# Inspection robot on four wheels, with a camera head

## Who needs it
Our crews inspect substations and warehouses for clients. They walk the same rounds day and night to read gauges and find hot joints. A battery robot shall drive these rounds by itself and turn its cameras to stored views. We build 60 a year for our own fleet.

## Getting around
- Passes a 750 mm gap and 950 mm headroom, antennas included; turns round in a 1.1 m aisle
- At most 100 kg
- 1 m/s on the level
- Climbs a 20° slope, and stands on it without power
- 70 mm clear of the ground everywhere between the wheels
- All four wheels stay loaded with one on a 40 mm step

## Cameras
- One zoom and one thermal camera, each 50 x 56 x 86 mm with a 48 mm lens, 1 kg together
- Faces any bearing; looks from 40° down to 80° up
- Turns at 25°/s, tilts at 15°/s
- Returns to a stored view within 0.2°, and keeps its aim without power

## Power and service
- 48 V; 8 hours at an average of 150 W
- Charges from our 48 V, 8 A chargers, and can't drive off while plugged in
- Battery changed on a flat floor, without a hoist

## Surroundings and safety
- Rain, dust and spray: IP65
- Emergency stop to ISO 13850
- One person can roll a stopped robot out of the way

## Cost
- EUR 15,000 a robot without cameras
- EUR 10,000 in all for moulds and forming tools

## Design

## What the rounds ask of each wheel

I size everything for the full 100 kg, which is 245 N a wheel. With a 254 mm tyre:

- 20° slope: 100 x 9.81 x sin 20° x 0.127 / 4 = 10.7 N m a wheel.
- Turning on the spot with 0.8 grip, 450 mm wheelbase and 508 mm track: 0.8 x 245 x 0.127 x 225 / √(225² + 254²) = 16.5 N m. This sets the continuous torque.
- Energy: 150 W x 8 h = 1,200 Wh.

## Turning in a 1.1 m aisle, and other forks in the road

| Question | Chosen | Alternative | Why it loses |
|---|---|---|---|
| Steering | Skid steering | Front wheels steered by 35° | Outer radius 450 / tan 35° + 324 = 967 mm; the aisle allows 550 |
| | | Four wheels on kingpins | Each 254 x 140 tyre sweeps a 290 mm circle, leaving 218 mm between them; frame and brackets need 240 |
| Drives | One inside each wheel | Gearmotors in the frame | Two in line take 222 mm, against 210 inside the walls, and each wheel needs a jointed shaft |
| Suspension | Arm and parallel link | Arm alone, from the same pivot to the axle | In a turn, drive torque alone puts 16.5 / 0.162 = 102 N into a corner whose spring carries 129 N, so the body heaves |
| Cameras | A pod on each side of a housing | Both in one box on a fork | Tilt drive and board need a second sealed housing |
| Skin | Vacuum-formed | Injection-moulded | Moulds for shells this large exceed the tool budget |

The tyres sweep a circle of at most 2 x √(324² + 352²) = 957 mm.

## A drive that fits in a rim

The motor gives 0.83 N m at 3,000 rpm. A two-stage planetary reducer (6:1, then 5:1) brings 0.83 x 30 x 0.9 = 22 N m at 100 rpm, or 1.33 m/s. The peak is 44 N m.

- **Output:** a hexagon stub, 14 mm across flats, stands in a broached socket in the axle. Its shear at peak is 44,000 / (0.19 x 13.88³) = 87 MPa.
- **Bearings:** two 6005 sit 18 mm apart, centre to centre. Wheel load and side scrub put 245 x 37 / 18 + 196 x 127 / 18 = 1.9 kN on the inner one, well inside its static rating of about 6 kN.
- **Brake:** spring-applied, on the motor shaft, 0.6 x 30 = 18 N m at the wheel. The slope needs 10.7.

## Keeping four wheels loaded

Arm and link are both 100 mm long, so the drive stays upright while the wheel moves 24 mm each way. The link takes the drive's torque into the frame, at most about 1.4 kN.

The 10.8 N/mm spring acts at 66 mm on the arm: 10.8 x (66 / 99.5)² = 4.8 N/mm at the wheel. With one wheel on a 40 mm step, each spring gives about 10 mm. That shifts 48 N of the 129 N it carries.

The hardened 16 mm pivot pins see about 100 N m at the bracket, or 267 MPa beside their threaded bore. Arms and carriers are the same on both faces, so one piece serves all four corners.

## A dry box round the battery

Two folded side walls and two bulkheads of 3 mm steel form the frame, 216 mm wide. Dowels in the arm brackets square it, so it needs no welding jig. The 48 V, 30 Ah pack holds 1,440 Wh. It is 160 mm wide and just passes the 164 mm between the walls' lower flanges.

The battery hangs on the belly tray under a blind-mate plug. Undo eight screws, and the tray goes down to the floor. The battery's top is then at 176 mm and slides out under the frame's edge at 193 mm.

## Aiming and holding the head

Pan and tilt each have the same drive: a NEMA 17 stepper, a 2:1 belt and a 50:1 worm. The worm's lead angle is 4.1°, so it locks itself while friction stays above tan 4.1° x cos 20° = 0.067. Greased bronze can fall below that when shaken; if the head creeps, each motor needs a brake. Pan runs at 30°/s with the motor at 500 rpm; tilt runs at 20°/s.

The axes are rated at 4 N m. Pods of about 4.7 kg that balance 20 mm off the axis need 0.9 N m. A 14-bit encoder on each output reads steps of 0.022°, so belt stretch doesn't enter the reading. A pin stops the tilt 3° beyond 45° down and 90° up.

The head stands straight on the deck, without a mast. The highest antenna tip is at 839 mm.

## Materials and processes at 60 a year

| Pieces | Material | Process | What it asks of the shape |
|---|---|---|---|
| Walls, bulkheads, tray, racks, shelf | Steel S235, zinc plated | Laser, brake | Bend reliefs, clinch nuts |
| Deck, panels, head covers, pod pads | Aluminium 5052 | Laser | Flat; edges broken |
| Arm brackets, links | Aluminium 6061 | Laser from 12 mm plate | Fitting holes finished in a jig |
| Arms, carriers, worm mounts, head housing | Aluminium 6061 | Milling | Cutter radii in corners |
| Drive housings, rims, pan base, pods | Aluminium 6061 | Turning | Related seats in one chucking where possible |
| Axles, pan and tilt shafts, sleeves | Stainless 303 | Turning | Reliefs at threads |
| Pivot pins | Stainless 420 | Turned, hardened, ground | Journal and seat are plain cylinders |
| Worms | 42CrMo4 | Turned, thread hardened | Ground bearing seats |
| Nose and tail, flanks | ASA | Vacuum forming | 3° draft, two tools in all |
| Gaskets | EPDM foam, silicone | Laser | Spacers limit the foam's squeeze |

Motors, reducers, brakes, dampers, worm wheels, bearings, battery, drivers, computer, lidar and cameras are bought.

## Power, stop and leads

Stop buttons on nose and tail lie in one loop: either opens two contactors in series and removes the drivers' enable, so the brakes close. The charger's plug opens the same stop loop.

Each motor lead leaves the frame through a split gland, with slack for the wheel's travel. Leads from the sealed box to nose, tail and wheel drivers pass split entry plates with their plugs on. The head's leads run through a slip ring and the hollow pan and tilt shafts, so none twists with pan. Leads under the deck cover lie in loops that let it be lifted 150 mm.

## Order of assembly

1. Dowel the brackets to the walls, screw the box together and seal its seams.
2. Fit drivers, racks, computer and converters.
3. Build each wheel drive on the bench with its arm and link, then mount it with its damper.
4. Fit shelf, battery tray, shells and lidar.
5. Set the pan mesh in the pan base, screw that to the front deck plate and lower the unit; close the deck.
6. Build up the head, slide in the cameras from behind, and fit the wheels.

## Check against the brief

- **750 mm gap:** met, 652 mm over the wheel screws.
- **950 mm headroom:** met, 839 mm.
- **1.1 m aisle:** met, 957 mm.
- **100 kg:** to be tested; estimated at 80 to 90 kg.
- **1 m/s:** met, 1.33 m/s at rated motor speed.
- **20° slope, driving and standing:** met, 22 and 18 N m against 10.7.
- **70 mm ground clearance:** met, 79 mm under the drive carriers, which don't sink with the body.
- **40 mm step:** met, by the spring working above.
- **Cameras' size and mass:** met; 75 mm across the corners fits an 80 mm pod bore. The modelled cameras weigh 0.58 kg; with 1 kg, tilt needs 1.1 of its 4 N m.
- **Views:** the head's travel meets it, with a full circle and 45° down to 90° up. Missed to the rear, where deck and tail hide what lies more than about 30° down, and about 30° to either side of the nose, where the lidar does the same to one camera. Dead ahead, the nose panel's edge shades the lens's lower rim: 285 x tan 40° + 24 / cos 40° = 270 mm is needed, and 260 is there. To look 40° down past the tail panel's lower edge, 455 mm behind the pan axis, with the whole 48 mm lens, the head needs 455 x tan 40° + 24 / cos 40° = 413 mm of height over it and has 260: the pan base must grow by 160 mm, and a stub replace the receiver's whip to stay under 950 mm. How to build it is still to be worked out: the room for the drive would be 196 mm deep instead of 36, too deep to mill round its bolts with a 15 mm cutter, and the drive's leads must come down inside it.
- **Turning speeds:** met, 30 and 20°/s.
- **0.2° return, and aim without power:** to be tested on a moving robot.
- **48 V, 8 hours:** met by a new battery, with 83 % of its nominal energy. Aged to 80 % it holds 1,152 Wh, which is too little: it must be replaced before that, or be larger.
- **Charger and drive lock:** met with a plug that bridges the socket's pilot contact; 30 / 8 is just under 4 hours. Whether the existing chargers' plugs and end voltage suit is still to be asked.
- **Battery change:** missed. It needs no hoist, but the screws are reached from below, and the 13 kg battery can drop on a hand. A strap at each end must carry the tray before the last screws come out, and let it down level. Where the straps hang in the frame, and how they are paid out under load from beside the robot, is still to be worked out.
- **IP65:** to be tested.
- **ISO 13850:** to be tested. A button on the tail alone would lie about 650 mm behind the nose's tip, hard to reach from the front, so a second one stands on the nose, beside the lidar and in the same stop loop. The standard asks for yellow behind the red buttons, but the panels are light grey: each button needs a yellow plate. The stop circuit's performance level, at least c, is still to be worked out.
- **Rolling it aside:** missed with a flat battery or while a stop button is pressed in, because only current opens the brakes and that button cuts it. Otherwise, with the main switch on, a deck button must be held down while pushing; the effort is to be tested. The deck button needs a small reserve battery that feeds only the brakes, 4 x 6 = 24 W, whatever the stop buttons do. Its place, its charging and its switching are still to be worked out.
- **Cost and tools:** not costed; quotes must be set against EUR 15,000 a robot and EUR 10,000 for tools before release. Two forming tools, folded sheet, one drive design for both head axes and unhanded arms serve it.

One trade-off and two open points remain. The pan base hides about 40° behind the lidar, so driving the rounds alone is missed until a scanner low on the tail finds that sector clear before the robot backs or turns; it adds to the cost. Its place, its view past the tyres and the way in for its lead are still to be worked out. The lenses are 214 mm apart, so the two pictures need aligning by distance. The head has no slip clutch, so a hard knock reaches the worm teeth; what they bear must be worked out, and a clutch added if it isn't enough.

The model below still lacks five changes. Tail scanner, tray straps and yellow plates hold up its release, because people can get hurt without them; reserve battery and taller pan base must be in before the fleet is built.

design.py (build123d, millimetres) builds the pieces and their assembly, and ends with product, the parts list, where each made piece names the folder of its shop programs. Its other words: bodies: what moves as one, the first standing still; joins: how the copies of a body hold; joints: a tree, each at 0 in the pose drawn; stops: copies that meet at the end of a range; loops: pins that close a linkage; couples: gears, screws, belts and cables; rolls: how it runs on the floor; springs: their two ends; cables: drawn only; order: each copy with the way it comes from, and how far; show: about six seconds of the product at work; along: threaded on before the wire is fixed; yearly: how many are made in a year; spec: the ratings, loads, sizes and flows of such a product; drives: what moves each axis; tools: tool points with their payload. Part 1 of 5:

FILE: design.py
"""Four-wheeled inspection robot: skid steering on four sprung wheel drives, a lidar on the nose, and a pan-tilt head with two camera pods."""

import math
from functools import cache

from build123d import *


# ---------------------------------------------------------------- sizes
# The nose points to -y. Wheels
TYRE_R, TYRE_W, TRACK, WHEELBASE = 127, 140, 508, 450
LUGS, LUG_W, LUG_H, LUG_SLANT, LUG_OVERLAP, CROWN = 16, 15, 7, 14, 15, 6
BEAD_R, BEAD_W, RIM_LIP_R, RIM_BORE_R, RIM_RING_R, RIM_LIP = 86, 126, 93, 80, 75, 5
DISC_T, DISC_STEP, SPOKES, SPOKE_W, WINDOW_R, RIM_PCD = 6, 2, 6, 16, (42, 69), 161
HUB_PCD, HUB_PILOT, HUB_FLANGE_D, HUB_FLANGE_T = 60, 40, 72, 8

# Wheel drive, with its stations along the axle from the robot's centre line
CARRIER_AF, CARRIER_T, CARRIER_AT, DRIVE_D, COVER_T, COVER_FLOOR = 96, 30, 152, 92, 4, 0.5
SLIP, GRIP, N6, H6, K5 = 0.04, 0.02, -0.01, 0.01, 0.008  # play of a pilot or a running fit; interference of a press fit; a bearing's tight seat, floating seat and shaft
THICK_CORD, THIN_CORD = 2, 1.5  # O-rings
GROOVES = {THICK_CORD: (2.8, 1.55), THIN_CORD: (2, 1.15)}  # width and depth: they squeeze the cord by 23 %
DRIVE_BORE, DRIVE_PCD, SPIGOT, PILOT = 70, 82, 6, 2
MOTOR_L, MOTOR_WALL, SHIELD_T, SHIELD_SPIGOT, REDUCER_L, HUB_L, HUB_FOOT, HUB_D = 36, 5, 5, 3, 36, 47, 9, 60
STATOR_FROM, STATOR_L, ROTOR_D, ROTOR_BORE, MOTOR_SHAFT, SUN_FROM, SUN_L, FLAT = 10, 18, 40, 12, 8, 3, 10, 0.5
BRAKE_D, BRAKE_L, BRAKE_PCD, ENCODER_L, ENCODER_PCD, LEAD_R, SHAFT_TAIL = 56, 14, 48, 7, 26, 30.5, 21.5
GEAR_MODULE, RING_TEETH, SUN_TEETH = 0.6, 120, (24, 30)  # the reducer's two stages: 6:1 and 5:1
SECOND_L, PLATE_D, PLATE_T, GEAR_GAP, PLANET_PINS = 11, 58, 4, 0.5, (8, 10)  # second stage's face width, and the carriers
OUTPUT_AF, OUTPUT_PLAY, OUTPUT_L, OUTPUT_COLLAR, SOCKET_DRILL, SOCKET_L, CHIP_ROOM = 14, 0.12, 15, 22, 14.5, 16, 4  # the reducer's hexagon stub, and its socket in the axle
HUB_BEARING_FROM, SPACER, LOCKNUT_T, AXLE_END = 8, 6, 7, -1
GEAR_BORE, STAGE_RATIOS = (RING_TEETH - 2) * GEAR_MODULE, [1 + RING_TEETH / teeth for teeth in SUN_TEETH]
MOTOR_AT = CARRIER_AT + CARRIER_T
SHIELD_AT = MOTOR_AT + MOTOR_L
REDUCER_AT = SHIELD_AT + SHIELD_T
HUB_AT = REDUCER_AT + REDUCER_L
DISC_AT = TRACK / 2 + BEAD_W / 2
AXLE_AT = DISC_AT - DISC_STEP
BEARINGS = {"608": (8, 12.5, 22, 7), "698": (8, 11.5, 19, 6), "6005": (25, 32, 47, 12), "6805": (25, 28.8, 37, 7), "71905": (25, 30.5, 42, 9)}  # bore, inner ring, outside, width

# Suspension: an arm and a link of the same length keep each wheel drive upright. The arm's sizes run from its pivot toward the wheel, and up
ARM_L, ARM_SLOPE, ARM_SWING, ARM_T, ARM_W, ARM_X = 100, 6, 14, 14, 40, 140
ARM_HUB_D, ARM_TAIL, ARM_TAIL_W, ARM_EYE = 32, 42, 18, (66, 0)
CARRIER_PIN, CARRIER_LINK, CARRIER_EAR = (-63, 11), (-49, 60), [(-26, 48, 8), (-40, 73, 12), (-60, 73, 12), (-82, 22, 16), (-82, 0, 16)]  # from the axle
LINK_T, LINK_W, LINK_EYE_D, LINK_BUSH_D, LINK_BUSH_L, LINK_COLLAR = 12, 16, 26, 14, 6, 9
LINK_PLAY = 0.15  # of a sleeve in its polyamide bushes, which swell in the wet
PIN_D, PIN_COLLAR, BUSH_D, BUSH_L, BUSH_FLANGE, END_PLAY, WASHER_T, PIN_THREAD = 16, 3, 20, 14, 2, 0.2, 3, 16
BUFFER_D, BUFFER_FROM, BUFFER_ARM, BRACKET_T, DOWEL_D = 20, 13, 34, 12, 6
DOWEL_HOLE, DOWEL_SLOT, DOWEL_PASS = 6.1, (8.2, 6.2), 7  # each sheet is located by one reamed hole and one slot, and other dowels pass it freely
BRACKET_BOLTS, BRACKET_DOWELS = [(118, 215), (146, 215), (146, 255), (146, 300)], [(132, 215), (146, 278)]
DAMPER_X, DAMPER_TOP, EYE_BORE, EYE_W, DAMPER_BODY, ROD_FROM, BUMPER_D, BUMPER_L = 160, (150, 325), 12, 14, 98, 50, 20, 26
SPRING_D, SPRING_WIRE, SPRING_COILS, SPRING_FREE, SPRING_L, SPRING_FROM = 32, 4, 11, 118, 100, 34

# Frame of folded steel
BELLY_Z, TUB_X, TUB_Y, TRAY_SEAM, TRAY_LIP = 188, 108, 245, 68, 60
DECK_Z, DECK_T, DECK_X, DECK_Y, DECK_SEAM, SEAM = 446, 6, 162, 180, 14, 0.3
SHEET, THIN = 3, 2
FOAM, FOAM_GAP, THIN_FOAM, THIN_GAP = 3, 2, 1.5, 1  # closed-cell gaskets: a spacer at each screw stops their squeeze at a third
SPACER_D, CLINCH_D = {3: 6, 5: 11, 6: 12}, 4.2  # spacers, by thread
BLIND_NUTS = {4: (6.33, 7.95, 9.8, 6.8), 5: (7.9, 9.65, 9.8, 6.8), 6: (8.73, 10.9, 13, 10)}  # self-clinching nuts: shank, body, height and thread
BOX_Y, EAR_Z, FLANGE, FOOT_FLANGE, TOP_FLANGE, SIDE_FLANGE, FOOT_Y, BREATHER_Z = 165, 348, 22, 26, 32, 60, 140, 320
TRAY_SCREWS = [(x, y) for x in (-92, 92) for y in (-80, 0, 80)]
TRAY_END_SCREW, TRAY_NOTCH, TRAY_GRIP, GRIP_Y, STRIP_SCREWS, STRIP_Y = 153, 8, (96, 28), 205, [(-85, 3), (85, 3)], (-6, 26)
DECK_SCREW_X, DECK_SCREW_Y, DRAIN = 126, (-150, -30, 30, 150), (-78, -228)
BATTERY, BATTERY_SCREWS, BATTERY_SOCKET, MATE_D, MATE_DEPTH, MATE_SCREW = (160, 270, 170), (60, 110), (-60, -12), 32, 12, 24
GLAND_AT, GLAND_D, DRIVER, DRIVER_X, DRIVER_Z, DRIVER_SCREWS, FEED_Y = (186, 328), 20, (36, 70, 70), 75, 201, (12, 58), 215
ENTRY_X, ENTRY_Z, ENTRY_D, ENTRY_T, ENTRY_SCREW = (-75, -45, -15, 15, 45, 75), 395, 20, 6, 92
LIGHT_LEAD, HEAVY_LEAD = 4.5, 6  # each cable entry seals round two of each, and the nose's round a third light one
PANEL_LOOPS = {LIGHT_LEAD: (19, 35), HEAVY_LEAD: (21, 40)}  # a lead's loop under the nose or tail panel: out of its plug, and up
RACK_Z, RACK_W, RACK_END, RACK_BOLTS, RACK_SCREWS, RACK_HOLE_Y = 375, 120, 336, (40, 358), (50, (212, 326)), 232
RACK_RIBS = [(200, 40), (245, 16)]  # its side flanges: distance ahead, and depth there
SHELF_Z, SHELF_X, SHELF_Y, SHELF_TAB, SHELF_SCREWS, POST_L, BOARD_T = 378, 93, 138, 34, (85, 392), 6, 1.6
POWER_BOARD, POWER_AT, MAIN_FUSE_AT, AXIS_BOARD, PAN_BOARD_AT, BOARD_MARGIN = (176, 112), (0, 68), (-44, -21), (64, 60), (-54, -92), 4
ROUTER, ROUTER_AT, ROUTER_SCREW = (56, 70, 22), (52, -85), 40
CONVERTER_X, CONVERTER_H, UNIT_PLUG_Z = 30, 34, -22
PLUG_THREAD, PLUG_D, PLUG_BEND, PLUG_REACH, CORD_PLUG_H = 8, 15, 23, 26, 34  # angled M12 plugs to IEC 61076-2, and the straight plugs of the wheel drives
POWER_PLUGS = {"battery": (-54, -36), "switch": (-39, -6), "release": (58, 8), "battery bus": (-60, -50), "head": (-35, -50), "computer bus": (-15, -50), "computer": (15, -50), "router": (35, -50), "start": (55, -50), "nose stop": (73, -50),
               "front right": (-75, -33), "front left": (75, -33), "rear right": (-75, 33), "charger": (-45, 33), "12 V": (-15, 33), "stop": (15, 33), "24 V": (45, 33), "rear left": (75, 33)}
AXIS_PLUGS = {"bus in": (-6, 24), "motor": (12, 24), "encoder": (26, 10), "bus out": (26, -8), "bus tap": (9, -24)}
FLOOR_Z = BELLY_Z + SHEET + FOAM_GAP
WALL_TOP = DECK_Z - DECK_T - FOAM_GAP

# Shell, vacuum-formed over raised tools
SHELL_WALL, SHELL_R, DRAFT, TRIM_ROOM = 3, 4, 3, 8  # the tools' radius and draft, and how far they run on past the trimmed edge
BODY_X, EDGE_X, EDGE_DROP, ARCH_Z, ARCH_FALL, SILL_Z, ARCH_FOOT, ARCH_HEAD = 181, 164, 11, 345, 16, 212, 95, 130
CREASE_Y, NOSE_SLOPE, NOSE_X, NOSE_BACK, CHIN_R = 186, 21, 125.5, 215, 14
SHOULDER, NOSE_TIP, CHIN, THROAT = (226, 419), (385, 358), (364, 257), (TUB_Y + 1, 218)  # ahead of the centre, and high
SLOPE_EDGE = [(EDGE_X, 37), (106, 203)]  # across, and down the slope from its crease
PANEL_CORNERS, PANEL_SCREWS, PANEL_T, LEDGE = [(153, 10), (159, 38), (101, 197)], [(145, 22), (91, 186)], 2, 16
INSERT_L, NOSE_POST_L, NOSE_SIDE_SCREWS, FLANK_POST_L, DIMPLE_D = 3, 20, [(226, 250), (226, 325)], 65, (14, 28)
PANEL_SEAT = PANEL_T + THIN_GAP
FLANK_SCREWS, STOP_AT, CHARGE_AT, PANEL_UNIT_L = [(y, z) for y in (-45, 45) for z in (245, 412)], (-88, -78), (88, -78), 32
NOSE_STOP_AT, STOP_WAY = (100, -100), 81.7  # the nose's stop button, and where its lead passes the cable entry, in one grommet with a wheel driver's

# Lidar and the fittings on the deck
LIDAR_Y, PEDESTAL_D, PEDESTAL_WALL, PEDESTAL_TOP, SEAT_T, SLOT_W, SLOT_H = -298, 98, 5, 446, 7, 9, 22
LIDAR_D, LIDAR_WAIST, LIDAR_H, LIDAR_PLUG_Z, LIDAR_PLUG_OUT, VENT_Z, GROMMET_D = 91, 68, 43, 436, 7, 417, 8
PEDESTAL_PCD, LIDAR_PCD, SEAT_SKIRT, SEAT_SCREW_Z, SEAT_SCREW_ANGLES = 56, 48, 26, 438, (25, 145)
LIDAR_PLUG_THREAD, SKIRT_T, LEAD_SLOT, LEAD_PLUG_D, LEAD_PLUG_L, LEAD_THREAD_L, LEAD_LOOP = 12, 4, (12, 22), 9.6, 26, 6, 27  # the lidar's lead, whose M8 plug passes the pedestal's thread
PEDESTAL_DRAINS, DRAIN_D, SPOT_DEPTH, PLUG_SPOT, VENT_SPOT = (90, 270), 5, 1.2, 18, 20  # the spot faces give the seals of screwed fittings a flat seat
GNSS_AT, START_AT, SWITCH_AT, STALK_AT, WHIP_AT, WHIP_OFFSET = (-84, 38), (88, -45), (-62, 78), (-76, 126), (94, 122), 22
STUB_AT, STUB_D, STUB_H, STUB_ROD = (-97, -56), 10, 9, 23
STUB_RING, STUD_RING, BUTTON_RING = 6, 14, 18  # O-rings under the fittings
RELEASE_AT, RELEASE_L, LID_LIFT = (10, 130), 18, 150  # the brakes' release button, and how far the leads let deck cover and lidar be lifted

PAN_POSE, TILT_POSE = 16, 13
PAN_Y, BASE_D, BASE_H, HEAD_GAP, PORT_ANGLE, PORT_Z, FILLER_ANGLE, FILLER_Z = -85, 144, 66, 3, -143, 15, -86, 52
HEAD_W, HEAD_D, HEAD_H, TILT_Z, HEAD_VENT_Z = 108, 120, 190, 120, 19
COVER_SCREWS = [(x, z) for x in (-45, 45) for z in (7, HEAD_H - 7)]
CAP_W, CAP_D, CAP_T, CAP_Y, CAP_SCREWS, HEAD_ANTENNA_X = 102, 40, 6, 35, [(x, y) for x in (-12, 38) for y in (-13, 13)], -36
POD_X, POD_D, POD_L, BEZEL_L, POD_CAP_T, RING_D, RING_BORE = 107, 94, 222, 20, 7, 64, 58
RAIL_SADDLE = (24, 5)  # length and depth
POD_VENT_ANGLE, POD_VENT_Z, POD_VENT_H = -110, -10, 9  # the black breather under the left pod
POD_PADS = {"rail": (16, 100, 8, -50), "pad": (22, 58, 5, 60), "rib": (8, 66, 4, -68)}  # width, length, thickness, place along the pod
BASE_ROOM, BASE_ROOF, BASE_BOLTS, LOBE_R, SEAL_T, BASE_RING, FACE_RING = 135, 8, (60, 22), 7, 5, 138, 23
HEAD_WALL, HEAD_COVER, HEAD_PAD, HEAD_FLOOR, HEAD_ROOF, HEAD_PAD_Z, HEAD_BOARD_Z = 7, 5, 12, 16, 12, (50, 160), 58
SHAFT_D, SHAFT_BODY, SHAFT_BORE, FLANGE_D, FLANGE_PCD, FLANGE_T, FLANGE_SUNK = 25, 30, 17, 56, 42, 7, 5
KEY_W, KEY_L, KEY_SUNK, SHIM_T, COLLAR_D = 4, 8, 2.5, 0.5, 28.6  # DIN 6885 key and DIN 988 shims
SHANK_FLAT, SHANK_ANGLES, SHANK_SCREW_X, SHANK_SCREW_L = 1, (-30, 30), 15.5, 6  # the set screws lie sunk in the tilt shaft, which turns close over the stepper
TILT_RANGE, OVERRUN, STOP_PIN_X, STOP_PIN_R, STOP_DOWEL_D, STOP_DOWEL_R = (-45, 90), 3, -37, (9, 27), 5, 23
HOLDER_D, HOLDER_FLANGE, HOLDER_PCD, HOLDER_T = 56, 72, 64, 2.5
POD_BORE, POD_FLAT, POD_SCREWS, POD_PCD, POD_THREAD, THREAD_L, BEZEL_NECK = 80, 44.5, (20, 9), 87, 84, 12, 3
TRUNNION_T, TRUNNION_L, TRUNNION_PILOT, WINDOW_T, WINDOW_SEAT, GASKET, GASKET_GAP = 5, 48, 20, 5, 12, 1, 0.8
LENS_D, LENS_PLAY, LENS_LIP, LENS_RING_AT = 48, 0.4, 12, 2.5
CAMERA, CAMERA_FROM, CAMERA_SCREWS, FOOT_SCREWS = (50, 56, 86), -4, (20, 60), [(-12, -4), (12, -4)]
HEAD_Z = DECK_Z + BASE_H + HEAD_GAP

# Worm drive of pan and tilt: z is the wheel's axis, and the worm lies along x
MODULE, TEETH, WORM_D, WORM_L, WORM_LEAD, BACKLASH = 1, 50, 14, 24, 3.15, 0.02
WHEEL_W, MOUNT_Z, MOUNT_T, MOUNT_NOTCH, MOUNT_HOLES = 10, 17, 6, 28, (4.1, 5)  # the mount swings about its screw in the close hole
ENCODER_RING_D, ENCODER_RING_T, READER_GAP, READER_W, READER_T, READER_BACK = 36, 4, 0.4, 18, 6, 26.4
CHEEK_X, CHEEK_T, CHEEK_Y, CHEEK_Z, MOUNT_SCREW_Y = 20, 8, (18, 57), (-14, -58), 50
STEPPER_AT, STEPPER_W, STEPPER_L, STEPPER_SQUARE, STEPPER_PILOT, BELT_SET = (37, -36.1), 42, 40, 31, 22, 1  # NEMA 17; it slides this far each way to tension the belt
PULLEY_X, PULLEY_HUB, PULLEY_L, BELT_W, BELT_T, PULLEY_TEETH = 31, 5, 13.5, 6, 1.4, (40, 20)  # GT2
RETAINER_R, READER_SCREWS, SLIP_PLATE_Y, SLIP_PCD, SLIP_TAIL, SLEEVE_L = 14, [(-6, -23.5), (6, -23.5)], (30, 44), 32, 6, 8
WHEEL_R = TEETH * WORM_LEAD / math.tau
WORM_Y = WHEEL_R + WORM_D / 2


# ---------------------------------------------------------------- sketches and features that many pieces share
UP, DOWN = (Align.CENTER, Align.CENTER, Align.MIN), (Align.CENTER, Align.CENTER, Align.MAX)
PITCH = {2: 0.4, 3: 0.5, 4: 0.7, 5: 0.8, 6: 1, 8: 1.25, 12: 1.75}
CLEAR = {2: 2.4, 3: 3.4, 4: 4.5, 5: 5.5, 6: 6.6, 8: 9}
SUNK_HEAD = 2.24  # ISO 10642, in diameters


def sin(angle):
    return math.sin(math.radians(angle))


def cos(angle):
    return math.cos(math.radians(angle))


def swung(point, angle):
    return point[0] * cos(angle) - point[1] * sin(angle), point[0] * sin(angle) + point[1] * cos(angle)


def circle_of(pcd, count, start=0):
    return [swung((pcd / 2, 0), start + k * 360 / count) for k in range(count)]


def four(x, y):
    return [(-x, -y), (x, -y), (-x, y), (x, y)]


def outline(*corners, on=Plane.XY):
    """A closed sketch through corners (u, v). A third number rounds that corner; a negative one chamfers it."""
    with BuildSketch(on) as sketch:
        Polygon(*[corner[:2] for corner in corners], align=None)
        for u, v, *size in corners:
            if size:
                corner = sketch.vertices().sort_by_distance((u, v, 0))[0]
                fillet(corner, size[0]) if size[0] > 0 else chamfer(corner, -size[0])
    return sketch.sketch


def half(*corners):
    """Half the section of a round piece, as (radius, z), to be revolved about z."""
    return outline(*corners, on=Plane.XZ)


def folded(*corners, thickness=SHEET, on=Plane.XY):
    """The section of a sheet that is bent along this centre line, with an inner radius of one thickness."""
    with BuildSketch(on) as sketch:
        with BuildLine():
            FilletPolyline(*corners, radius=1.5 * thickness)
        trace(line_width=thickness)
    return sketch.sketch


def block(x, y, z, mode=Mode.ADD):
    """A box between the given pairs of limits."""
    with Locations((sum(x) / 2, sum(y) / 2, sum(z) / 2)):
        Box(abs(x[1] - x[0]), abs(y[1] - y[0]), abs(z[1] - z[0]), mode=mode)


def tube(outside, inside, z0, z1, mode=Mode.ADD):
    revolve(half((inside / 2, z0), (outside / 2, z0), (outside / 2, z1), (inside / 2, z1)), Axis.Z, mode=mode)


def facing(point, way):
    """The place at a point whose z axis looks the given way."""
    return Plane(origin=point, z_dir=way).location


def radial(radius, angle, z):
    return facing((*swung((radius, 0), angle), z), (cos(angle), sin(angle), 0))


def on_face(z, points, way=1):
    return [facing((x, y, z), (0, 0, way)) for x, y in points]


@cache
def hole_shape(*section):
    with BuildPart() as shape:
        revolve(half(*section), Axis.Z)
    return shape.part


def holes(places, d, depth):
    """Plain holes, or threads that go right through, from faces that look along each place's z."""
    with Locations(*places):
        add(hole_shape((0, 0), (d / 2, 0), (d / 2, -depth), (0, -depth)), mode=Mode.SUBTRACT)


def ring_groove(place, bore):
    """For a thin O-ring, in a face that looks along the place's z."""
    (width, depth), middle = GROOVES[THIN_CORD], bore + THIN_CORD
    add(place * ring(middle + width, middle - width, depth, -depth), mode=Mode.SUBTRACT)


def keyseat(z):
    """For a round-ended key on the +x side of a shaft."""
    with BuildSketch(Plane.YZ.offset(SHAFT_D / 2 - KEY_SUNK)) as seat:
        with Locations((0, z)):
            SlotOverall(KEY_L + END_PLAY, KEY_W, rotation=90)
    extrude(seat.sketch, KEY_W, mode=Mode.SUBTRACT)


def sunk_holes(places, size, depth):
    head, d = SUNK_HEAD * size / 2, CLEAR[size] / 2
    with Locations(*places):
        add(hole_shape((0, 0), (head, 0), (d, d - head), (d, -depth), (0, -depth)), mode=Mode.SUBTRACT)


def blind_threads(places, size, depth):
    """Tapped to depth; the tap drill goes three pitches further, and ends in its point."""
    core, drilled = (size - PITCH[size]) / 2, depth + 3 * PITCH[size]
    with Locations(*places):
        add(hole_shape((0, 0), (size / 2, 0), (size / 2, -depth), (core, -depth), (core, -drilled), (0, -drilled - 0.6 * core)), mode=Mode.SUBTRACT)


def ring(outside, inside, height, start=0):
    with BuildPart() as part:
        tube(outside, inside, start, start + height)
    return part.part


def turned(*section):
    with BuildPart() as part:
        revolve(half(*section), Axis.Z)
    return part.part


def seat_of(kind, fit=N6):
    """The radius of a bearing's bore in its housing, and the bearing's width."""
    return (BEARINGS[kind][2] + fit) / 2, BEARINGS[kind][3]


def inner_thread(d, start, end, pitch=None):
    return {"male": False, "d": d, "pitch": pitch or PITCH[d], "from": list(start), "to": list(end)}


def outer_thread(d, start, end, pitch=None):
    return {**inner_thread(d, start, end, pitch), "male": True}


# ---------------------------------------------------------------- standard parts
HEX_KEY = {2: 1.5, 3: 2.5, 4: 3, 5: 4, 6: 5, 8: 6}
BUTTON_KEY = {3: 2, 4: 2.5, 5: 3, 6: 4, 8: 5}


def screw(size, length, head, key, top, socket):
    with BuildPart() as part:
        revolve(half((0, -length), (size / 2, -length, -0.1 * size), *head, (0, top)), Axis.Z)
        with BuildSketch(Plane.XY.offset(top)):
            RegularPolygon(key / 2, 6, major_radius=False)
        extrude(amount=-socket, mode=Mode.SUBTRACT)
    return part.part


@cache
def make_cap_screw(size, length):
    """ISO 4762."""
    r = {2: 3.8, 3: 5.5, 4: 7, 5: 8.5, 6: 10, 8: 13}[size] / 2
    return screw(size, length, [(size / 2, 0), (r, 0), (r, size, -0.09 * size)], HEX_KEY[size], size, 0.55 * size)


@cache
def make_button_screw(size, length):
    """ISO 7380."""
    r, h = {3: 5.7, 4: 7.6, 5: 9.5, 6: 10.5, 8: 14}[size] / 2, 0.55 * size
    return screw(size, length, [(size / 2, 0), (r, 0), (r, 0.15 * h), (0.8 * r, 0.62 * h), (0.42 * r, h)], BUTTON_KEY[size], h, 0.6 * h)


@cache
def make_sunk_screw(size, length):
    """ISO 10642."""
    r = SUNK_HEAD * size / 2
    return screw(size, length, [(size / 2, size / 2 - r), (r, 0)], BUTTON_KEY[size], 0, 0.44 * size)


@cache
def make_set_screw(size, length):
    """ISO 4026."""
    return screw(size, length, [(size / 2, 0)], size / 2, 0, 0.39 * length)


NUT_SHANK = 1.4


@cache
def make_blind_nut(size):
    """Self-clinching, with a closed end: no water passes its thread."""
    shank, body, height, thread = BLIND_NUTS[size]
    end = thread - NUT_SHANK
    return turned((size / 2, -NUT_SHANK), (shank / 2, -NUT_SHANK), (shank / 2, 0), (body / 2, 0), (body / 2, height, -1), (0, height), (0, end + 3), (size / 2, end + 2))


def nut_hole(size):
    return BLIND_NUTS[size][0] - GRIP


@cache
def make_clinch_nut():
    """Self-clinching, M3."""
    return turned((1.5, -0.9), (CLINCH_D / 2, -0.9), (CLINCH_D / 2, 0), (3.15, 0), (3.15, 1.5), (1.5, 1.5))


@cache
def make_nut(flats, bore, height):
    with BuildPart() as nut:
        with BuildSketch():
            RegularPolygon(flats / 2, 6, major_radius=False)
            Circle(bore / 2, mode=Mode.SUBTRACT)
        extrude(amount=height)
    return nut.part


@cache
def make_prevailing_nut():
    """ISO 7040 M5, with a nylon ring."""
    with BuildPart() as nut:
        add(make_nut(8, 5, 4.7))
        revolve(half((2.5, 4.7), (3.75, 4.7), (3.75, 6.2, 1), (2.5, 6.2)), Axis.Z)
    return nut.part


@cache
def make_inner_ring(kind):
    bore, inner, _, width = BEARINGS[kind]
    return turned((bore / 2, 0, -0.3), (inner / 2, 0), (inner / 2, width), (bore / 2, width, -0.3))


@cache
def make_outer_ring(kind):
    _, inner, outside, width = BEARINGS[kind]
    return turned((inner / 2 + 0.3, 0), (outside / 2, 0, -0.3), (outside / 2, width, -0.3), (inner / 2 + 0.3, width))


@cache
def make_o_ring(bore, cord):
    with BuildPart() as o_ring:
        Torus((bore + cord) / 2, cord / 2)
    return o_ring.part


@cache
def make_lip_seal(shaft, bore, width):
    """Its lip is drawn into the shaft."""
    r = shaft / 2
    return turned((bore / 2, 0), (bore / 2, width), (r + 0.6, width), (r - 0.2, 0.3 * width), (r + 1.2, 0.2 * width), (r + 1.8, width - 1.2), (bore / 2 - 1.2, width - 1.2), (bore / 2 - 1.2, 0))


@cache
def make_dowel(d, length):
    return turned((0, 0), (d / 2, 0, -0.1 * d), (d / 2, length, -0.1 * d), (0, length))


@cache
def make_key():
    """DIN 6885 A, as it lies in its shaft."""
    with BuildPart() as key:
        with BuildSketch(Plane.YZ.offset(SHAFT_D / 2 - KEY_SUNK)):
            SlotOverall(KEY_L, KEY_W, rotation=90)
        extrude(amount=KEY_W)
    return key.part


@cache
def make_gland():
    """M20 x 1.5, in two halves that close round a cable with its plugs on."""
    r = GLAND_D / 2
    with BuildPart() as gland:
        revolve(half((3.6, -9), (r, -9), (r, 0), (r, 6), (12.5, 6), (12.5, 20), (9, 26), (3.6, 26)), Axis.Z)
        add(make_nut(24, 8, 4))
    return gland.part


@cache
def make_plug(thread, length, head, height):
    """A screw plug or breather with a domed head."""
    return turned((0, -length), (thread / 2, -length, -0.5), (thread / 2, 0), (head / 2, 0), (head / 2, height, 0.45 * height), (0, height))


# ---------------------------------------------------------------- wheels
def tread_section(radius):
    side, shoulder, bore = TYRE_W / 2, radius - CROWN, BEAD_R - 2  # the tyre is stretched onto its rim
    with BuildSketch(Plane.XZ) as sketch:
        with BuildLine():
            Polyline((shoulder, side), (RIM_LIP_R + 4, side), (RIM_LIP_R + 0.5, BEAD_W / 2), (bore, BEAD_W / 2),
                     (bore, -BEAD_W / 2), (RIM_LIP_R + 0.5, -BEAD_W / 2), (RIM_LIP_R + 4, -side), (shoulder, -side))
            ThreePointArc((shoulder, -side), (radius, 0), (shoulder, side))
        make_face()
        fillet(sketch.vertices().group_by(Axis.X)[-1], 3)
    return sketch.sketch


@cache
def make_tyre():
    """Foam-filled, with two staggered rows of slanted lugs."""
    with BuildPart() as envelope:
        revolve(tread_section(TYRE_R), Axis.Z)
        Cylinder(2 * TYRE_R, TYRE_W - 1, mode=Mode.INTERSECT)
        Cylinder(TYRE_R - LUG_H - CROWN - 3, TYRE_W, mode=Mode.SUBTRACT)
    with BuildPart() as lug:
        with BuildSketch(Plane.YZ.offset(TYRE_R - 3 * LUG_H)):
            with Locations(Rot(0, 0, LUG_SLANT) * Pos(0, TYRE_W / 2 - LUG_OVERLAP)):
                RectangleRounded(LUG_W, TYRE_W, 6)
        extrude(amount=4 * LUG_H)
        add(envelope.part, rotation=(0, 0, 180), mode=Mode.INTERSECT)
    with BuildPart() as tyre:
        revolve(tread_section(TYRE_R - LUG_H), Axis.Z)
        for row, start in ((lug.part, 90 / LUGS), (lug.part.mirror(Plane.XY), -90 / LUGS)):
            add([row.transformed(rotate=(0, 0, start + k * 360 / LUGS)) for k in range(LUGS)])
    return tyre.part


RIM_SCREWS, WHEEL_SCREWS = circle_of(RIM_PCD, SPOKES), circle_of(HUB_PCD, 4, 45)


@cache
def make_rim():
    """The tyre slides on from outside, and the disc closes its seat."""
    inner, outer = -BEAD_W / 2, BEAD_W / 2
    with BuildPart() as rim:
        revolve(half((RIM_BORE_R, inner - RIM_LIP, -2), (RIM_LIP_R, inner - RIM_LIP, 2), (RIM_LIP_R, inner, -0.5), (BEAD_R, inner), (BEAD_R, outer, -1),
                     (RIM_RING_R, outer, -0.5), (RIM_RING_R, outer - 18), (RIM_BORE_R, outer - 26)), Axis.Z)
        blind_threads(on_face(outer, RIM_SCREWS), 5, 12)
    return rim.part


def disc_section():
    bore = HUB_PILOT / 2
    return half((bore, -DISC_STEP, -0.5), (RIM_RING_R - SLIP / 2, -DISC_STEP, -0.5), (RIM_RING_R - SLIP / 2, 0), (RIM_LIP_R, 0, -0.5), (RIM_LIP_R, DISC_T, 2), (bore, DISC_T, -0.5))


@cache
def make_wheel_disc():
    """Its spokes are."""
    with BuildPart() as disc:
        revolve(disc_section(), Axis.Z)
        with BuildSketch(Plane.XY.offset(DISC_T)) as windows:
            Circle(WINDOW_R[1])
            Circle(WINDOW_R[0], mode=Mode.SUBTRACT)
            with PolarLocations(RIM_LIP_R / 2, SPOKES):
                Rectangle(RIM_LIP_R, SPOKE_W, mode=Mode.SUBTRACT)
            fillet(windows.vertices(), 7)
        extrude(amount=-DISC_T - DISC_STEP, mode=Mode.SUBTRACT)
        holes(on_face(DISC_T, RIM_SCREWS + WHEEL_SCREWS), CLEAR[5], DISC_T + DISC_STEP)
    return disc.part


# ---------------------------------------------------------------- wheel drive: z points outward along the axle, y up
COVER_BOLTS, CASE_BOLTS = circle_of(DRIVE_PCD, 4, 45), circle_of(DRIVE_PCD, 4)
BRAKE_BOLTS, ENCODER_BOLTS = circle_of(BRAKE_PCD, 3, 30), circle_of(ENCODER_PCD, 2)
SPIGOT_R, GEAR_PILOT_R, RING_AT, RING_GROOVE = (DRIVE_BORE - SLIP) / 2, (GEAR_BORE - SLIP) / 2, 3, GROOVES[THICK_CORD]
RING_WALLS = (RING_AT - RING_GROOVE[0] / 2, RING_AT + RING_GROOVE[0] / 2)
HUB_BEARING_AT = (HUB_BEARING_FROM, HUB_BEARING_FROM + BEARINGS["6005"][3] + SPACER)
HUB_SEAL_AT, SHIELD_FLOOR = HUB_L - 7.5, BEARINGS["608"][3] - SHIELD_SPIGOT + END_PLAY


def sealed_spigot(r, way, length=SPIGOT):
    """Corners of a spigot from its root to its tip, with the groove of a 2 mm O-ring."""
    near, far, floor = way * RING_WALLS[0], way * RING_WALLS[1], r - RING_GROOVE[1]
    return [(r, 0), (r, near), (floor, near), (floor, far), (r, far), (r, way * length, -0.5)]


def bush_seat(length):
    """For a pivot bush at each end, through a piece whose middle is z = 0."""
    r, end = (BUSH_D - GRIP) / 2, length / 2
    return turned((0, -end), (r + 0.5, -end), (r, 0.5 - end), (r, end - 0.5), (r + 0.5, end), (0, end))


@cache
def make_drive_carrier():
    """Houses brake and encoder, and hangs on arm and link by its ear; it is the same on both faces, and so fits every corner."""
    with BuildPart() as carrier:
        extrude(outline(*[(x, y, 8) for x, y in circle_of(CARRIER_AF / cos(22.5), 8, 247.5)[:5]], *CARRIER_EAR), CARRIER_T / 2, both=True)
        chamfer(carrier.faces().sort_by(Axis.Z)[0].edges() + carrier.faces().sort_by(Axis.Z)[-1].edges(), 1.5)
        revolve(half((0, -CARRIER_T / 2), (DRIVE_BORE / 2 + 1, -CARRIER_T / 2), (DRIVE_BORE / 2, 1 - CARRIER_T / 2), (DRIVE_BORE / 2, CARRIER_T / 2 - 1), (DRIVE_BORE / 2 + 1, CARRIER_T / 2), (0, CARRIER_T / 2)), Axis.Z, mode=Mode.SUBTRACT)
        add(Pos(*CARRIER_PIN) * bush_seat(CARRIER_T), mode=Mode.SUBTRACT)
        holes(on_face(CARRIER_T / 2, COVER_BOLTS), CLEAR[5], CARRIER_T)
        holes(on_face(CARRIER_T / 2, [CARRIER_LINK]), 8, CARRIER_T)
        holes([radial(CARRIER_AF / 2, 90, 0)], 16, CARRIER_AF / 4)  # M16 x 1.5 for the socket
    return carrier.part


@cache
def make_drive_cover():
    with BuildPart() as cover:
        revolve(half((0, -COVER_T), (DRIVE_D / 2, -COVER_T, -0.5), (DRIVE_D / 2, 0), *sealed_spigot(SPIGOT_R, 1), (30, SPIGOT, -0.5), (30, COVER_FLOOR), (0, COVER_FLOOR)), Axis.Z)
        holes(on_face(-COVER_T, COVER_BOLTS, -1), CLEAR[5], COVER_T)
    return cover.part


@cache
def make_motor_housing():
    seat, width = seat_of("608")
    with BuildPart() as housing:
        revolve(half((8.5, -SPIGOT), *sealed_spigot(SPIGOT_R, -1)[::-1], (DRIVE_D / 2, 0, -0.5), (DRIVE_D / 2, MOTOR_L, -0.5), (DRIVE_BORE / 2, MOTOR_L, -0.5),
                     (DRIVE_BORE / 2, STATOR_FROM), (DRIVE_BORE / 2 - 2, STATOR_FROM), (DRIVE_BORE / 2 - 2, MOTOR_WALL), (seat, MOTOR_WALL, -0.5), (seat, MOTOR_WALL - width), (8.5, MOTOR_WALL - width)), Axis.Z)
        blind_threads(on_face(0, COVER_BOLTS, -1), 5, 13)
        blind_threads(on_face(MOTOR_L, CASE_BOLTS), 5, 12)
        holes(on_face(-SPIGOT, BRAKE_BOLTS, -1), 3, SPIGOT + MOTOR_WALL)
        holes(on_face(-SPIGOT, [(0, LEAD_R)], -1), 4, SPIGOT + MOTOR_WALL)
    return housing.part


@cache
def make_end_shield():
    """Its bearing floats; the one in the motor housing locates the shaft."""
    seat = seat_of("608", H6)[0]
    with BuildPart() as shield:
        revolve(half((seat, -SHIELD_SPIGOT, -0.5), (SPIGOT_R, -SHIELD_SPIGOT, -0.5), (SPIGOT_R, 0), (DRIVE_D / 2, 0, -0.5), (DRIVE_D / 2, SHIELD_T, -0.5), (GEAR_PILOT_R, SHIELD_T),
                     (GEAR_PILOT_R, SHIELD_T + PILOT, -0.5), (8.5, SHIELD_T + PILOT), (8.5, SHIELD_FLOOR), (seat, SHIELD_FLOOR)), Axis.Z)
        holes(on_face(SHIELD_T, CASE_BOLTS), CLEAR[5], SHIELD_T)
    return shield.part


SUN_AT = MOTOR_L + SHIELD_T + SUN_FROM
ROTOR_FROM, ROTOR_TO = STATOR_FROM - 1, STATOR_FROM + STATOR_L + 1


def motor_shaft_section():
    r, seat, front = (MOTOR_SHAFT + K5) / 2, ROTOR_BORE / 2 - SLIP / 2, MOTOR_L - SHIELD_SPIGOT
    return half((0, -SHAFT_TAIL), (r, -SHAFT_TAIL, -0.5), (r, MOTOR_WALL), (seat, MOTOR_WALL, -0.3), (seat, ROTOR_TO), (7.5, ROTOR_TO), (7.5, ROTOR_TO + 2), (seat, ROTOR_TO + 2),
                (seat, front, -0.3), (r, front), (r, SUN_AT + SUN_L, -0.5), (0, SUN_AT + SUN_L))


@cache
def make_motor_shaft():
    """A flat at each end drives the sun gear and the brake disc."""
    with BuildPart() as shaft:
        revolve(motor_shaft_section(), Axis.Z)
        for z in ((-SHAFT_TAIL, -SPIGOT - 1), (SUN_AT, SUN_AT + SUN_L)):
            block((MOTOR_SHAFT / 2 - FLAT, MOTOR_SHAFT), (-5, 5), z, Mode.SUBTRACT)
    return shaft.part


def flatted_bore(d, z0, z1):
    with BuildSketch(Plane.XY.offset(z0)) as bore:
        Circle(d / 2)
        with Locations((-FLAT / 2, 0)):
            Rectangle(d - FLAT, 2 * d, mode=Mode.INTERSECT)
    extrude(bore.sketch, z1 - z0, mode=Mode.SUBTRACT)


@cache
def make_stator():
    with BuildPart() as stator:
        tube(DRIVE_BORE - SLIP, ROTOR_D + 1, STATOR_FROM, STATOR_FROM + STATOR_L)
        revolve(half((22, STATOR_FROM - 4, 2), (29, STATOR_FROM - 4, 2), (29, STATOR_FROM + STATOR_L + 4, 2), (22, STATOR_FROM + STATOR_L + 4, 2)), Axis.Z)
    return stator.part


@cache
def make_brake():
    """Only current opens it: nothing can leave it released."""
    with BuildPart() as brake:
        tube(BRAKE_D, 15, -BRAKE_L, 0)
        tube(40, 0, -4.3, -2.1, Mode.SUBTRACT)
        holes(on_face(-BRAKE_L, BRAKE_BOLTS, -1), CLEAR[3], BRAKE_L)
        holes(on_face(-BRAKE_L, ENCODER_BOLTS, -1), 3, 7)
    return brake.part


@cache
def make_brake_disc():
    with BuildPart() as disc:
        tube(38, 0, -4, -2.4)
        tube(14, 0, -9, -1)
        flatted_bore(MOTOR_SHAFT + SLIP, -9, -1)
    return disc.part


@cache
def make_motor_encoder():
    with BuildPart() as encoder:
        tube(34, 0, -ENCODER_L, 0)
        tube(12, 0, -4.8, 0, Mode.SUBTRACT)
        block((-5, 5), (15, 20), (-ENCODER_L, -1))  # socket
        holes(on_face(-ENCODER_L, ENCODER_BOLTS, -1), CLEAR[3], ENCODER_L)
    return encoder.part


# The reducer's ring and suns are drawn at the tips of their teeth, and its planets at the roots and as one with their carrier
SUN_D = [(teeth + 2) * GEAR_MODULE for teeth in SUN_TEETH]
FIRST_PLATE = SUN_FROM + SUN_L + GEAR_GAP
SECOND_FROM = FIRST_PLATE + PLATE_T + GEAR_GAP
OUTPUT_PLATE = SECOND_FROM + SECOND_L + GEAR_GAP


@cache
def make_ring_gear():
    """Both stages run in its teeth, whose tips centre end shield and hub housing."""
    with BuildPart() as gear:
        revolve(half((GEAR_BORE / 2, 0, -0.5), (DRIVE_D / 2, 0, -0.5), (DRIVE_D / 2, REDUCER_L, -0.5), (GEAR_BORE / 2, REDUCER_L, -0.5)), Axis.Z)
        holes(on_face(REDUCER_L, CASE_BOLTS), CLEAR[5], REDUCER_L)
    return gear.part


@cache
def make_sun_gear():
    with BuildPart() as sun:
        tube(SUN_D[0], 0, 0, SUN_L)
        flatted_bore(MOTOR_SHAFT + SLIP, 0, SUN_L)
    return sun.part


def planet_stage(k, floor, start, plate):
    """Three planets on pins that hang from a plate, and end just above a floor."""
    teeth = (RING_TEETH - SUN_TEETH[k]) / 2
    tube(PLATE_D, 0, plate, plate + PLATE_T)
    for d, z0, z1 in ((PLANET_PINS[k], floor + END_PLAY, plate), ((teeth - 2.5) * GEAR_MODULE, start, plate - GEAR_GAP)):
        with Locations(*[(x, y, z0) for x, y in circle_of((SUN_TEETH[k] + teeth) * GEAR_MODULE, 3, 60 * k)]):
            Cylinder(d / 2, z1 - z0, align=UP)


@cache
def make_first_carrier():
    """It bears the second sun, and floats between end shield and output carrier."""
    with BuildPart() as carrier:
        planet_stage(0, PILOT, SUN_FROM, FIRST_PLATE)
        tube(SUN_D[1], 0, FIRST_PLATE + PLATE_T, OUTPUT_PLATE - END_PLAY)
    return carrier.part


@cache
def make_planet_carrier():
    """The output: its stub stands in the axle, so no shaft reaches into the second stage."""
    collar = REDUCER_L + AXLE_END - END_PLAY
    with BuildPart() as carrier:
        planet_stage(1, FIRST_PLATE + PLATE_T, SECOND_FROM, OUTPUT_PLATE)
        tube(OUTPUT_COLLAR, 0, OUTPUT_PLATE + PLATE_T, collar)
        with BuildSketch(Plane.XY.offset(collar)):
            RegularPolygon((OUTPUT_AF - OUTPUT_PLAY) / 2, 6, major_radius=False)
        extrude(amount=OUTPUT_L)
        chamfer(carrier.edges().group_by(Axis.Z)[-1], 1)
    return carrier.part


@cache
def make_hub_housing():
    seat, width = seat_of("6005")
    first, second = HUB_BEARING_AT[0] + width, HUB_BEARING_AT[1]
    with BuildPart() as housing:
        revolve(half((seat, -PILOT, -0.5), (GEAR_PILOT_R, -PILOT, -0.5), (GEAR_PILOT_R, 0), (DRIVE_D / 2, 0, -0.5), (DRIVE_D / 2, HUB_FOOT, -0.5), (HUB_D / 2, HUB_FOOT, 4), (HUB_D / 2, HUB_L, -1),
                     (seat, HUB_L, -0.5), (seat, second), (21, second), (21, first), (seat, first)), Axis.Z)
        holes(on_face(HUB_FOOT, CASE_BOLTS), CLEAR[5], HUB_FOOT)
    return housing.part


AXLE_FACE, AXLE_THREAD, SOCKET_FLOOR = AXLE_AT - HUB_AT, (AXLE_END, HUB_BEARING_FROM - 2), AXLE_END + SOCKET_L + CHIP_ROOM


def axle_section():
    bore, land, _, width = BEARINGS["6005"]
    shoulder, flange, pilot = HUB_BEARING_AT[1] + width, AXLE_FACE - HUB_FLANGE_T, (HUB_PILOT - SLIP) / 2
    return half((0, SOCKET_FLOOR + 0.3 * SOCKET_DRILL), (SOCKET_DRILL / 2, SOCKET_FLOOR), (SOCKET_DRILL / 2, AXLE_END, -1), (bore / 2, AXLE_END, -1), (bore / 2, AXLE_THREAD[1]),
                (11.3, AXLE_THREAD[1]), (11.3, AXLE_THREAD[1] + 3), ((bore + K5) / 2, AXLE_THREAD[1] + 3), ((bore + K5) / 2, shoulder), (land / 2, shoulder, -0.5), (land / 2, flange),
                (HUB_FLANGE_D / 2, flange, -0.5), (HUB_FLANGE_D / 2, AXLE_FACE, -0.5), (pilot, AXLE_FACE), (pilot, AXLE_FACE + DISC_STEP + DISC_T, -1), (0, AXLE_FACE + DISC_STEP + DISC_T))


@cache
def make_axle():
    """A hexagon socket takes the reducer's stub; M25 x 1.5 for a DIN 981 locknut."""
    with BuildPart() as axle:
        revolve(axle_section(), Axis.Z)
        with BuildSketch(Plane.XY.offset(AXLE_END)):
            RegularPolygon(OUTPUT_AF / 2, 6, major_radius=False)
        extrude(amount=SOCKET_L, mode=Mode.SUBTRACT)
        holes(on_face(AXLE_FACE, WHEEL_SCREWS), 5, HUB_FLANGE_T)
    return axle.part


@cache
def make_locknut():
    """DIN 981 KM5."""
    with BuildPart() as nut:
        revolve(half((12.5, 0), (19, 0), (19, LOCKNUT_T - 1.7), (16, LOCKNUT_T), (12.5, LOCKNUT_T)), Axis.Z)
        with PolarLocations(19, 4):
            Box(4, 5, 3 * LOCKNUT_T, mode=Mode.SUBTRACT)
    return nut.part


@cache
def make_bearing_spacer():
    """Between the inner rings of each hub; and of the pan shaft, where it is lapped to give the pair its preload."""
    return turned((12.6, 0, -0.3), (14.4, 0, -0.3), (14.4, SPACER, -0.3), (12.6, SPACER, -0.3))


@cache
def make_motor_socket():
    with BuildPart() as socket:
        revolve(half((0, -7), (8, -7), (8, 0), (7, 0), (7, 12), (0, 12)), Axis.Z)
        add(make_nut(19, 10, 4))
    return socket.part


@cache
def make_cord_plug():
    return turned((7, 4), (9, 4, -0.5), (9, 16, -0.5), (7.5, 16), (7.5, 26), (5, CORD_PLUG_H), (0, CORD_PLUG_H), (0, 12), (7, 12))


# ---------------------------------------------------------------- suspension: x points to the wheel's end of the robot, y up
ARM_END, LINK_END = ((WHEELBASE / 2 + u, TYRE_R + v) for u, v in (CARRIER_PIN, CARRIER_LINK))
PIVOT, LINK_PIVOT = ((y - ARM_L * cos(ARM_SLOPE), z + ARM_L * sin(ARM_SLOPE)) for y, z in (ARM_END, LINK_END))
BRACKET_FACE, JOURNAL = TUB_X + BRACKET_T, CARRIER_T + 2 * BUSH_FLANGE + END_PLAY
ARM_FACES, LINK_X = (ARM_X - ARM_T / 2, ARM_X + ARM_T / 2), (BRACKET_FACE + CARRIER_AT) / 2


def on_arm(point, swing=0):
    u, v = swung(point, swing - ARM_SLOPE)
    return PIVOT[0] + u, PIVOT[1] + v


def both_ends(points):
    return [(end * y, z) for y, z in points for end in (-1, 1)]


PIN_SEAT, PIN_JOURNAL, PIN_ROOT = PIN_D + 2 * GRIP, PIN_D - SLIP, 0.5 - BRACKET_T
DAMPER_FOOT = on_arm(ARM_EYE)
DAMPER_L = math.dist(DAMPER_TOP, DAMPER_FOOT)
BUFFER_AT = on_arm((-BUFFER_ARM, (ARM_TAIL_W + BUFFER_D) / 2), -ARM_SWING)

@cache
def make_swing_arm():
    """Its hub is as long as the carrier is thick, so one pin fits both ends; its tail meets the rebound buffer. It is the same on both faces, and so fits every corner."""
    side, tail, end = ARM_W / 2, ARM_TAIL_W / 2, ARM_L + ARM_W / 2
    with BuildPart() as arm:
        extrude(outline((-ARM_TAIL, -tail, 5), (-22, -tail, 8), (-12, -side, 14), (end, -side, side - 1), (end, side, side - 1), (-12, side, 14), (-22, tail, 8), (-ARM_TAIL, tail, 5)), ARM_T / 2, both=True)
        Cylinder(ARM_HUB_D / 2, CARRIER_T)
        add(bush_seat(CARRIER_T), mode=Mode.SUBTRACT)
        holes(on_face(ARM_T / 2, [(ARM_L, 0)]), PIN_D, ARM_T)
        holes(on_face(ARM_T / 2, [ARM_EYE]), 8, ARM_T)
    return arm.part


LINK_EYES = [(0, 0), (ARM_L, 0)]


@cache
def make_reaction_link():
    """Takes the drive's torque into the frame, so that traction doesn't load the spring."""
    with BuildPart() as link:
        with BuildSketch() as plan:
            with Locations(*LINK_EYES):
                Circle(LINK_EYE_D / 2)
            Rectangle(ARM_L, LINK_W, align=(Align.MIN, Align.CENTER))
            fillet(plan.vertices().filter_by(lambda v: abs(abs(v.Y) - LINK_W / 2) < 0.01), 10)
        extrude(amount=LINK_T / 2, both=True)
        holes(on_face(LINK_T / 2, LINK_EYES), LINK_BUSH_D - GRIP, LINK_T)
    return link.part


@cache
def make_link_bush():
    flange = (EYE_W - LINK_T) / 2
    return turned((EYE_BORE / 2, flange), (10, flange), (10, 0), (LINK_BUSH_D / 2, 0), (LINK_BUSH_D / 2, flange - LINK_BUSH_L, -0.3), (EYE_BORE / 2, flange - LINK_BUSH_L))


BRACKET_THREADS = both_ends([BUFFER_AT, LINK_PIVOT, DAMPER_TOP])


@cache
def make_arm_bracket():
    """One plate carries the pivots, buffers and dampers of a side, and its dowels square the frame; its sizes count from the robot's centre and the floor."""
    edge = [(34, 160, 20), (44, 129, 14), (82, 129, 20), (160, 200, 30), (164, 341, 14), (132, 341, 14), (130, 244, 20), (96, 214, 30)]
    with BuildPart() as bracket:
        extrude(outline(*edge, *[(-y, *rest) for y, *rest in edge[::-1]]), BRACKET_T)
        holes(on_face(BRACKET_T, both_ends([PIVOT])), PIN_D, BRACKET_T)
        holes(on_face(BRACKET_T, both_ends(BRACKET_BOLTS)), CLEAR[6], BRACKET_T)
        holes(on_face(BRACKET_T, both_ends(BRACKET_DOWELS)), DOWEL_D - GRIP, BRACKET_T)
        holes(on_face(BRACKET_T, BRACKET_THREADS), 8, BRACKET_T)
    return bracket.part


@cache
def make_pivot_pin():
    """Hardened and ground; pressed into bracket or arm, and drawn onto its collar by a screw from behind."""
    seat, journal, root, end = PIN_SEAT / 2, PIN_JOURNAL / 2, PIN_ROOT, PIN_COLLAR + JOURNAL
    with BuildPart() as pin:
        revolve(half((0, root), (seat, root, -0.5), (seat, 0), (15, 0, -0.3), (15, PIN_COLLAR, -0.3), (journal, PIN_COLLAR), (journal, end, -0.5), (0, end)), Axis.Z)
        blind_threads(on_face(end, [(0, 0)]) + on_face(root, [(0, 0)], -1), 8, PIN_THREAD)
    return pin.part


@cache
def make_pivot_bush():
    return turned((PIN_D / 2, BUSH_FLANGE), (12, BUSH_FLANGE), (12, 0), (BUSH_D / 2, 0), (BUSH_D / 2, -BUSH_L, -0.4), (PIN_D / 2, -BUSH_L))


@cache
def make_pivot_washer():
    return turned((4.25, 0), (13, 0, -0.3), (13, WASHER_T, -1), (4.25, WASHER_T))


def stepped_sleeve(collar_d, collar_l, play=SLIP):
    """An M8 screw clamps it on its collar, which takes the bending; its neck carries an eye or a buffer."""
    end = collar_l + EYE_W + END_PLAY
    return turned((4.1, 0), (collar_d / 2, 0, -0.3), (collar_d / 2, collar_l, -0.3), ((EYE_BORE - play) / 2, collar_l), ((EYE_BORE - play) / 2, end, -0.3), (4.1, end))


@cache
def make_buffer_post():
    return stepped_sleeve(BUFFER_D, BUFFER_FROM)


@cache
def make_damper_post():
    return stepped_sleeve(24, DAMPER_X - EYE_W / 2 - BRACKET_FACE)


@cache
def make_damper_sleeve():
    return stepped_sleeve(18, DAMPER_X - EYE_W / 2 - ARM_FACES[1])


@cache
def make_link_sleeve():
    return stepped_sleeve(20, LINK_COLLAR, LINK_PLAY)


def damper_eye(z):
    with Locations(Pos(0, 0, z) * Rot(0, 90, 0)):
        Cylinder(10.5, EYE_W)
        Cylinder(EYE_BORE / 2, EYE_W, mode=Mode.SUBTRACT)


@cache
def make_damper_body():
    """z runs from the upper eye to the lower. The end of its stroke is the end of the wheel's travel."""
    floor = ROD_FROM - DAMPER_L + math.dist(DAMPER_TOP, on_arm(ARM_EYE, ARM_SWING))
    with BuildPart() as body:
        revolve(half((0, 7), (6, 7), (6, 15), (11, 18), (11, SPRING_FROM - 6), (17, SPRING_FROM - 6, -1), (17, SPRING_FROM), (11, SPRING_FROM), (11, DAMPER_BODY, -1), (4.03, DAMPER_BODY), (4.03, floor), (0, floor)), Axis.Z)
        damper_eye(0)
    return body.part


@cache
def make_damper_rod():
    seat = SPRING_FROM + SPRING_L
    with BuildPart() as rod:
        revolve(half((0, ROD_FROM), (4, ROD_FROM), (4, seat - 4), (11.5, seat - 4), (11.5, seat), (17, seat), (17, seat + 4, -1), (6, seat + 7), (6, DAMPER_L - 7), (0, DAMPER_L - 7)), Axis.Z)
        damper_eye(DAMPER_L)
    return rod.part


BUMPER_AT = SPRING_FROM + SPRING_L - 4 - BUMPER_L


@cache
def make_bumper():
    """On the damper's rod: the body meets it after 6 mm, and has squeezed it by two fifths at the end of the wheel's travel."""
    return turned((4, 0), (BUMPER_D / 2, 0, -2), (BUMPER_D / 2, BUMPER_L), (4, BUMPER_L))


@cache
def make_spring():
    """10.8 N/mm; it stays preloaded with the wheel right down."""
    return ring(SPRING_D, SPRING_D - 2 * SPRING_WIRE, SPRING_L)


# ---------------------------------------------------------------- frame: its sizes count from the robot's centre and the floor
WALL_IN, BEND = TUB_X - SHEET, 2 * SHEET
DECK_SCREWS = [(x, y) for y in DECK_SCREW_Y for x in (-DECK_SCREW_X, DECK_SCREW_X)]
BELLY_SCREWS = [*TRAY_SCREWS, (0, -TRAY_END_SCREW), (0, TRAY_END_SCREW)]
COMPUTER_BOLTS, CONVERTER_BOLTS = ([(way * x, -y) for way in (-1, 1) for y in RACK_SCREWS[1]] for x in (RACK_SCREWS[0], CONVERTER_X))
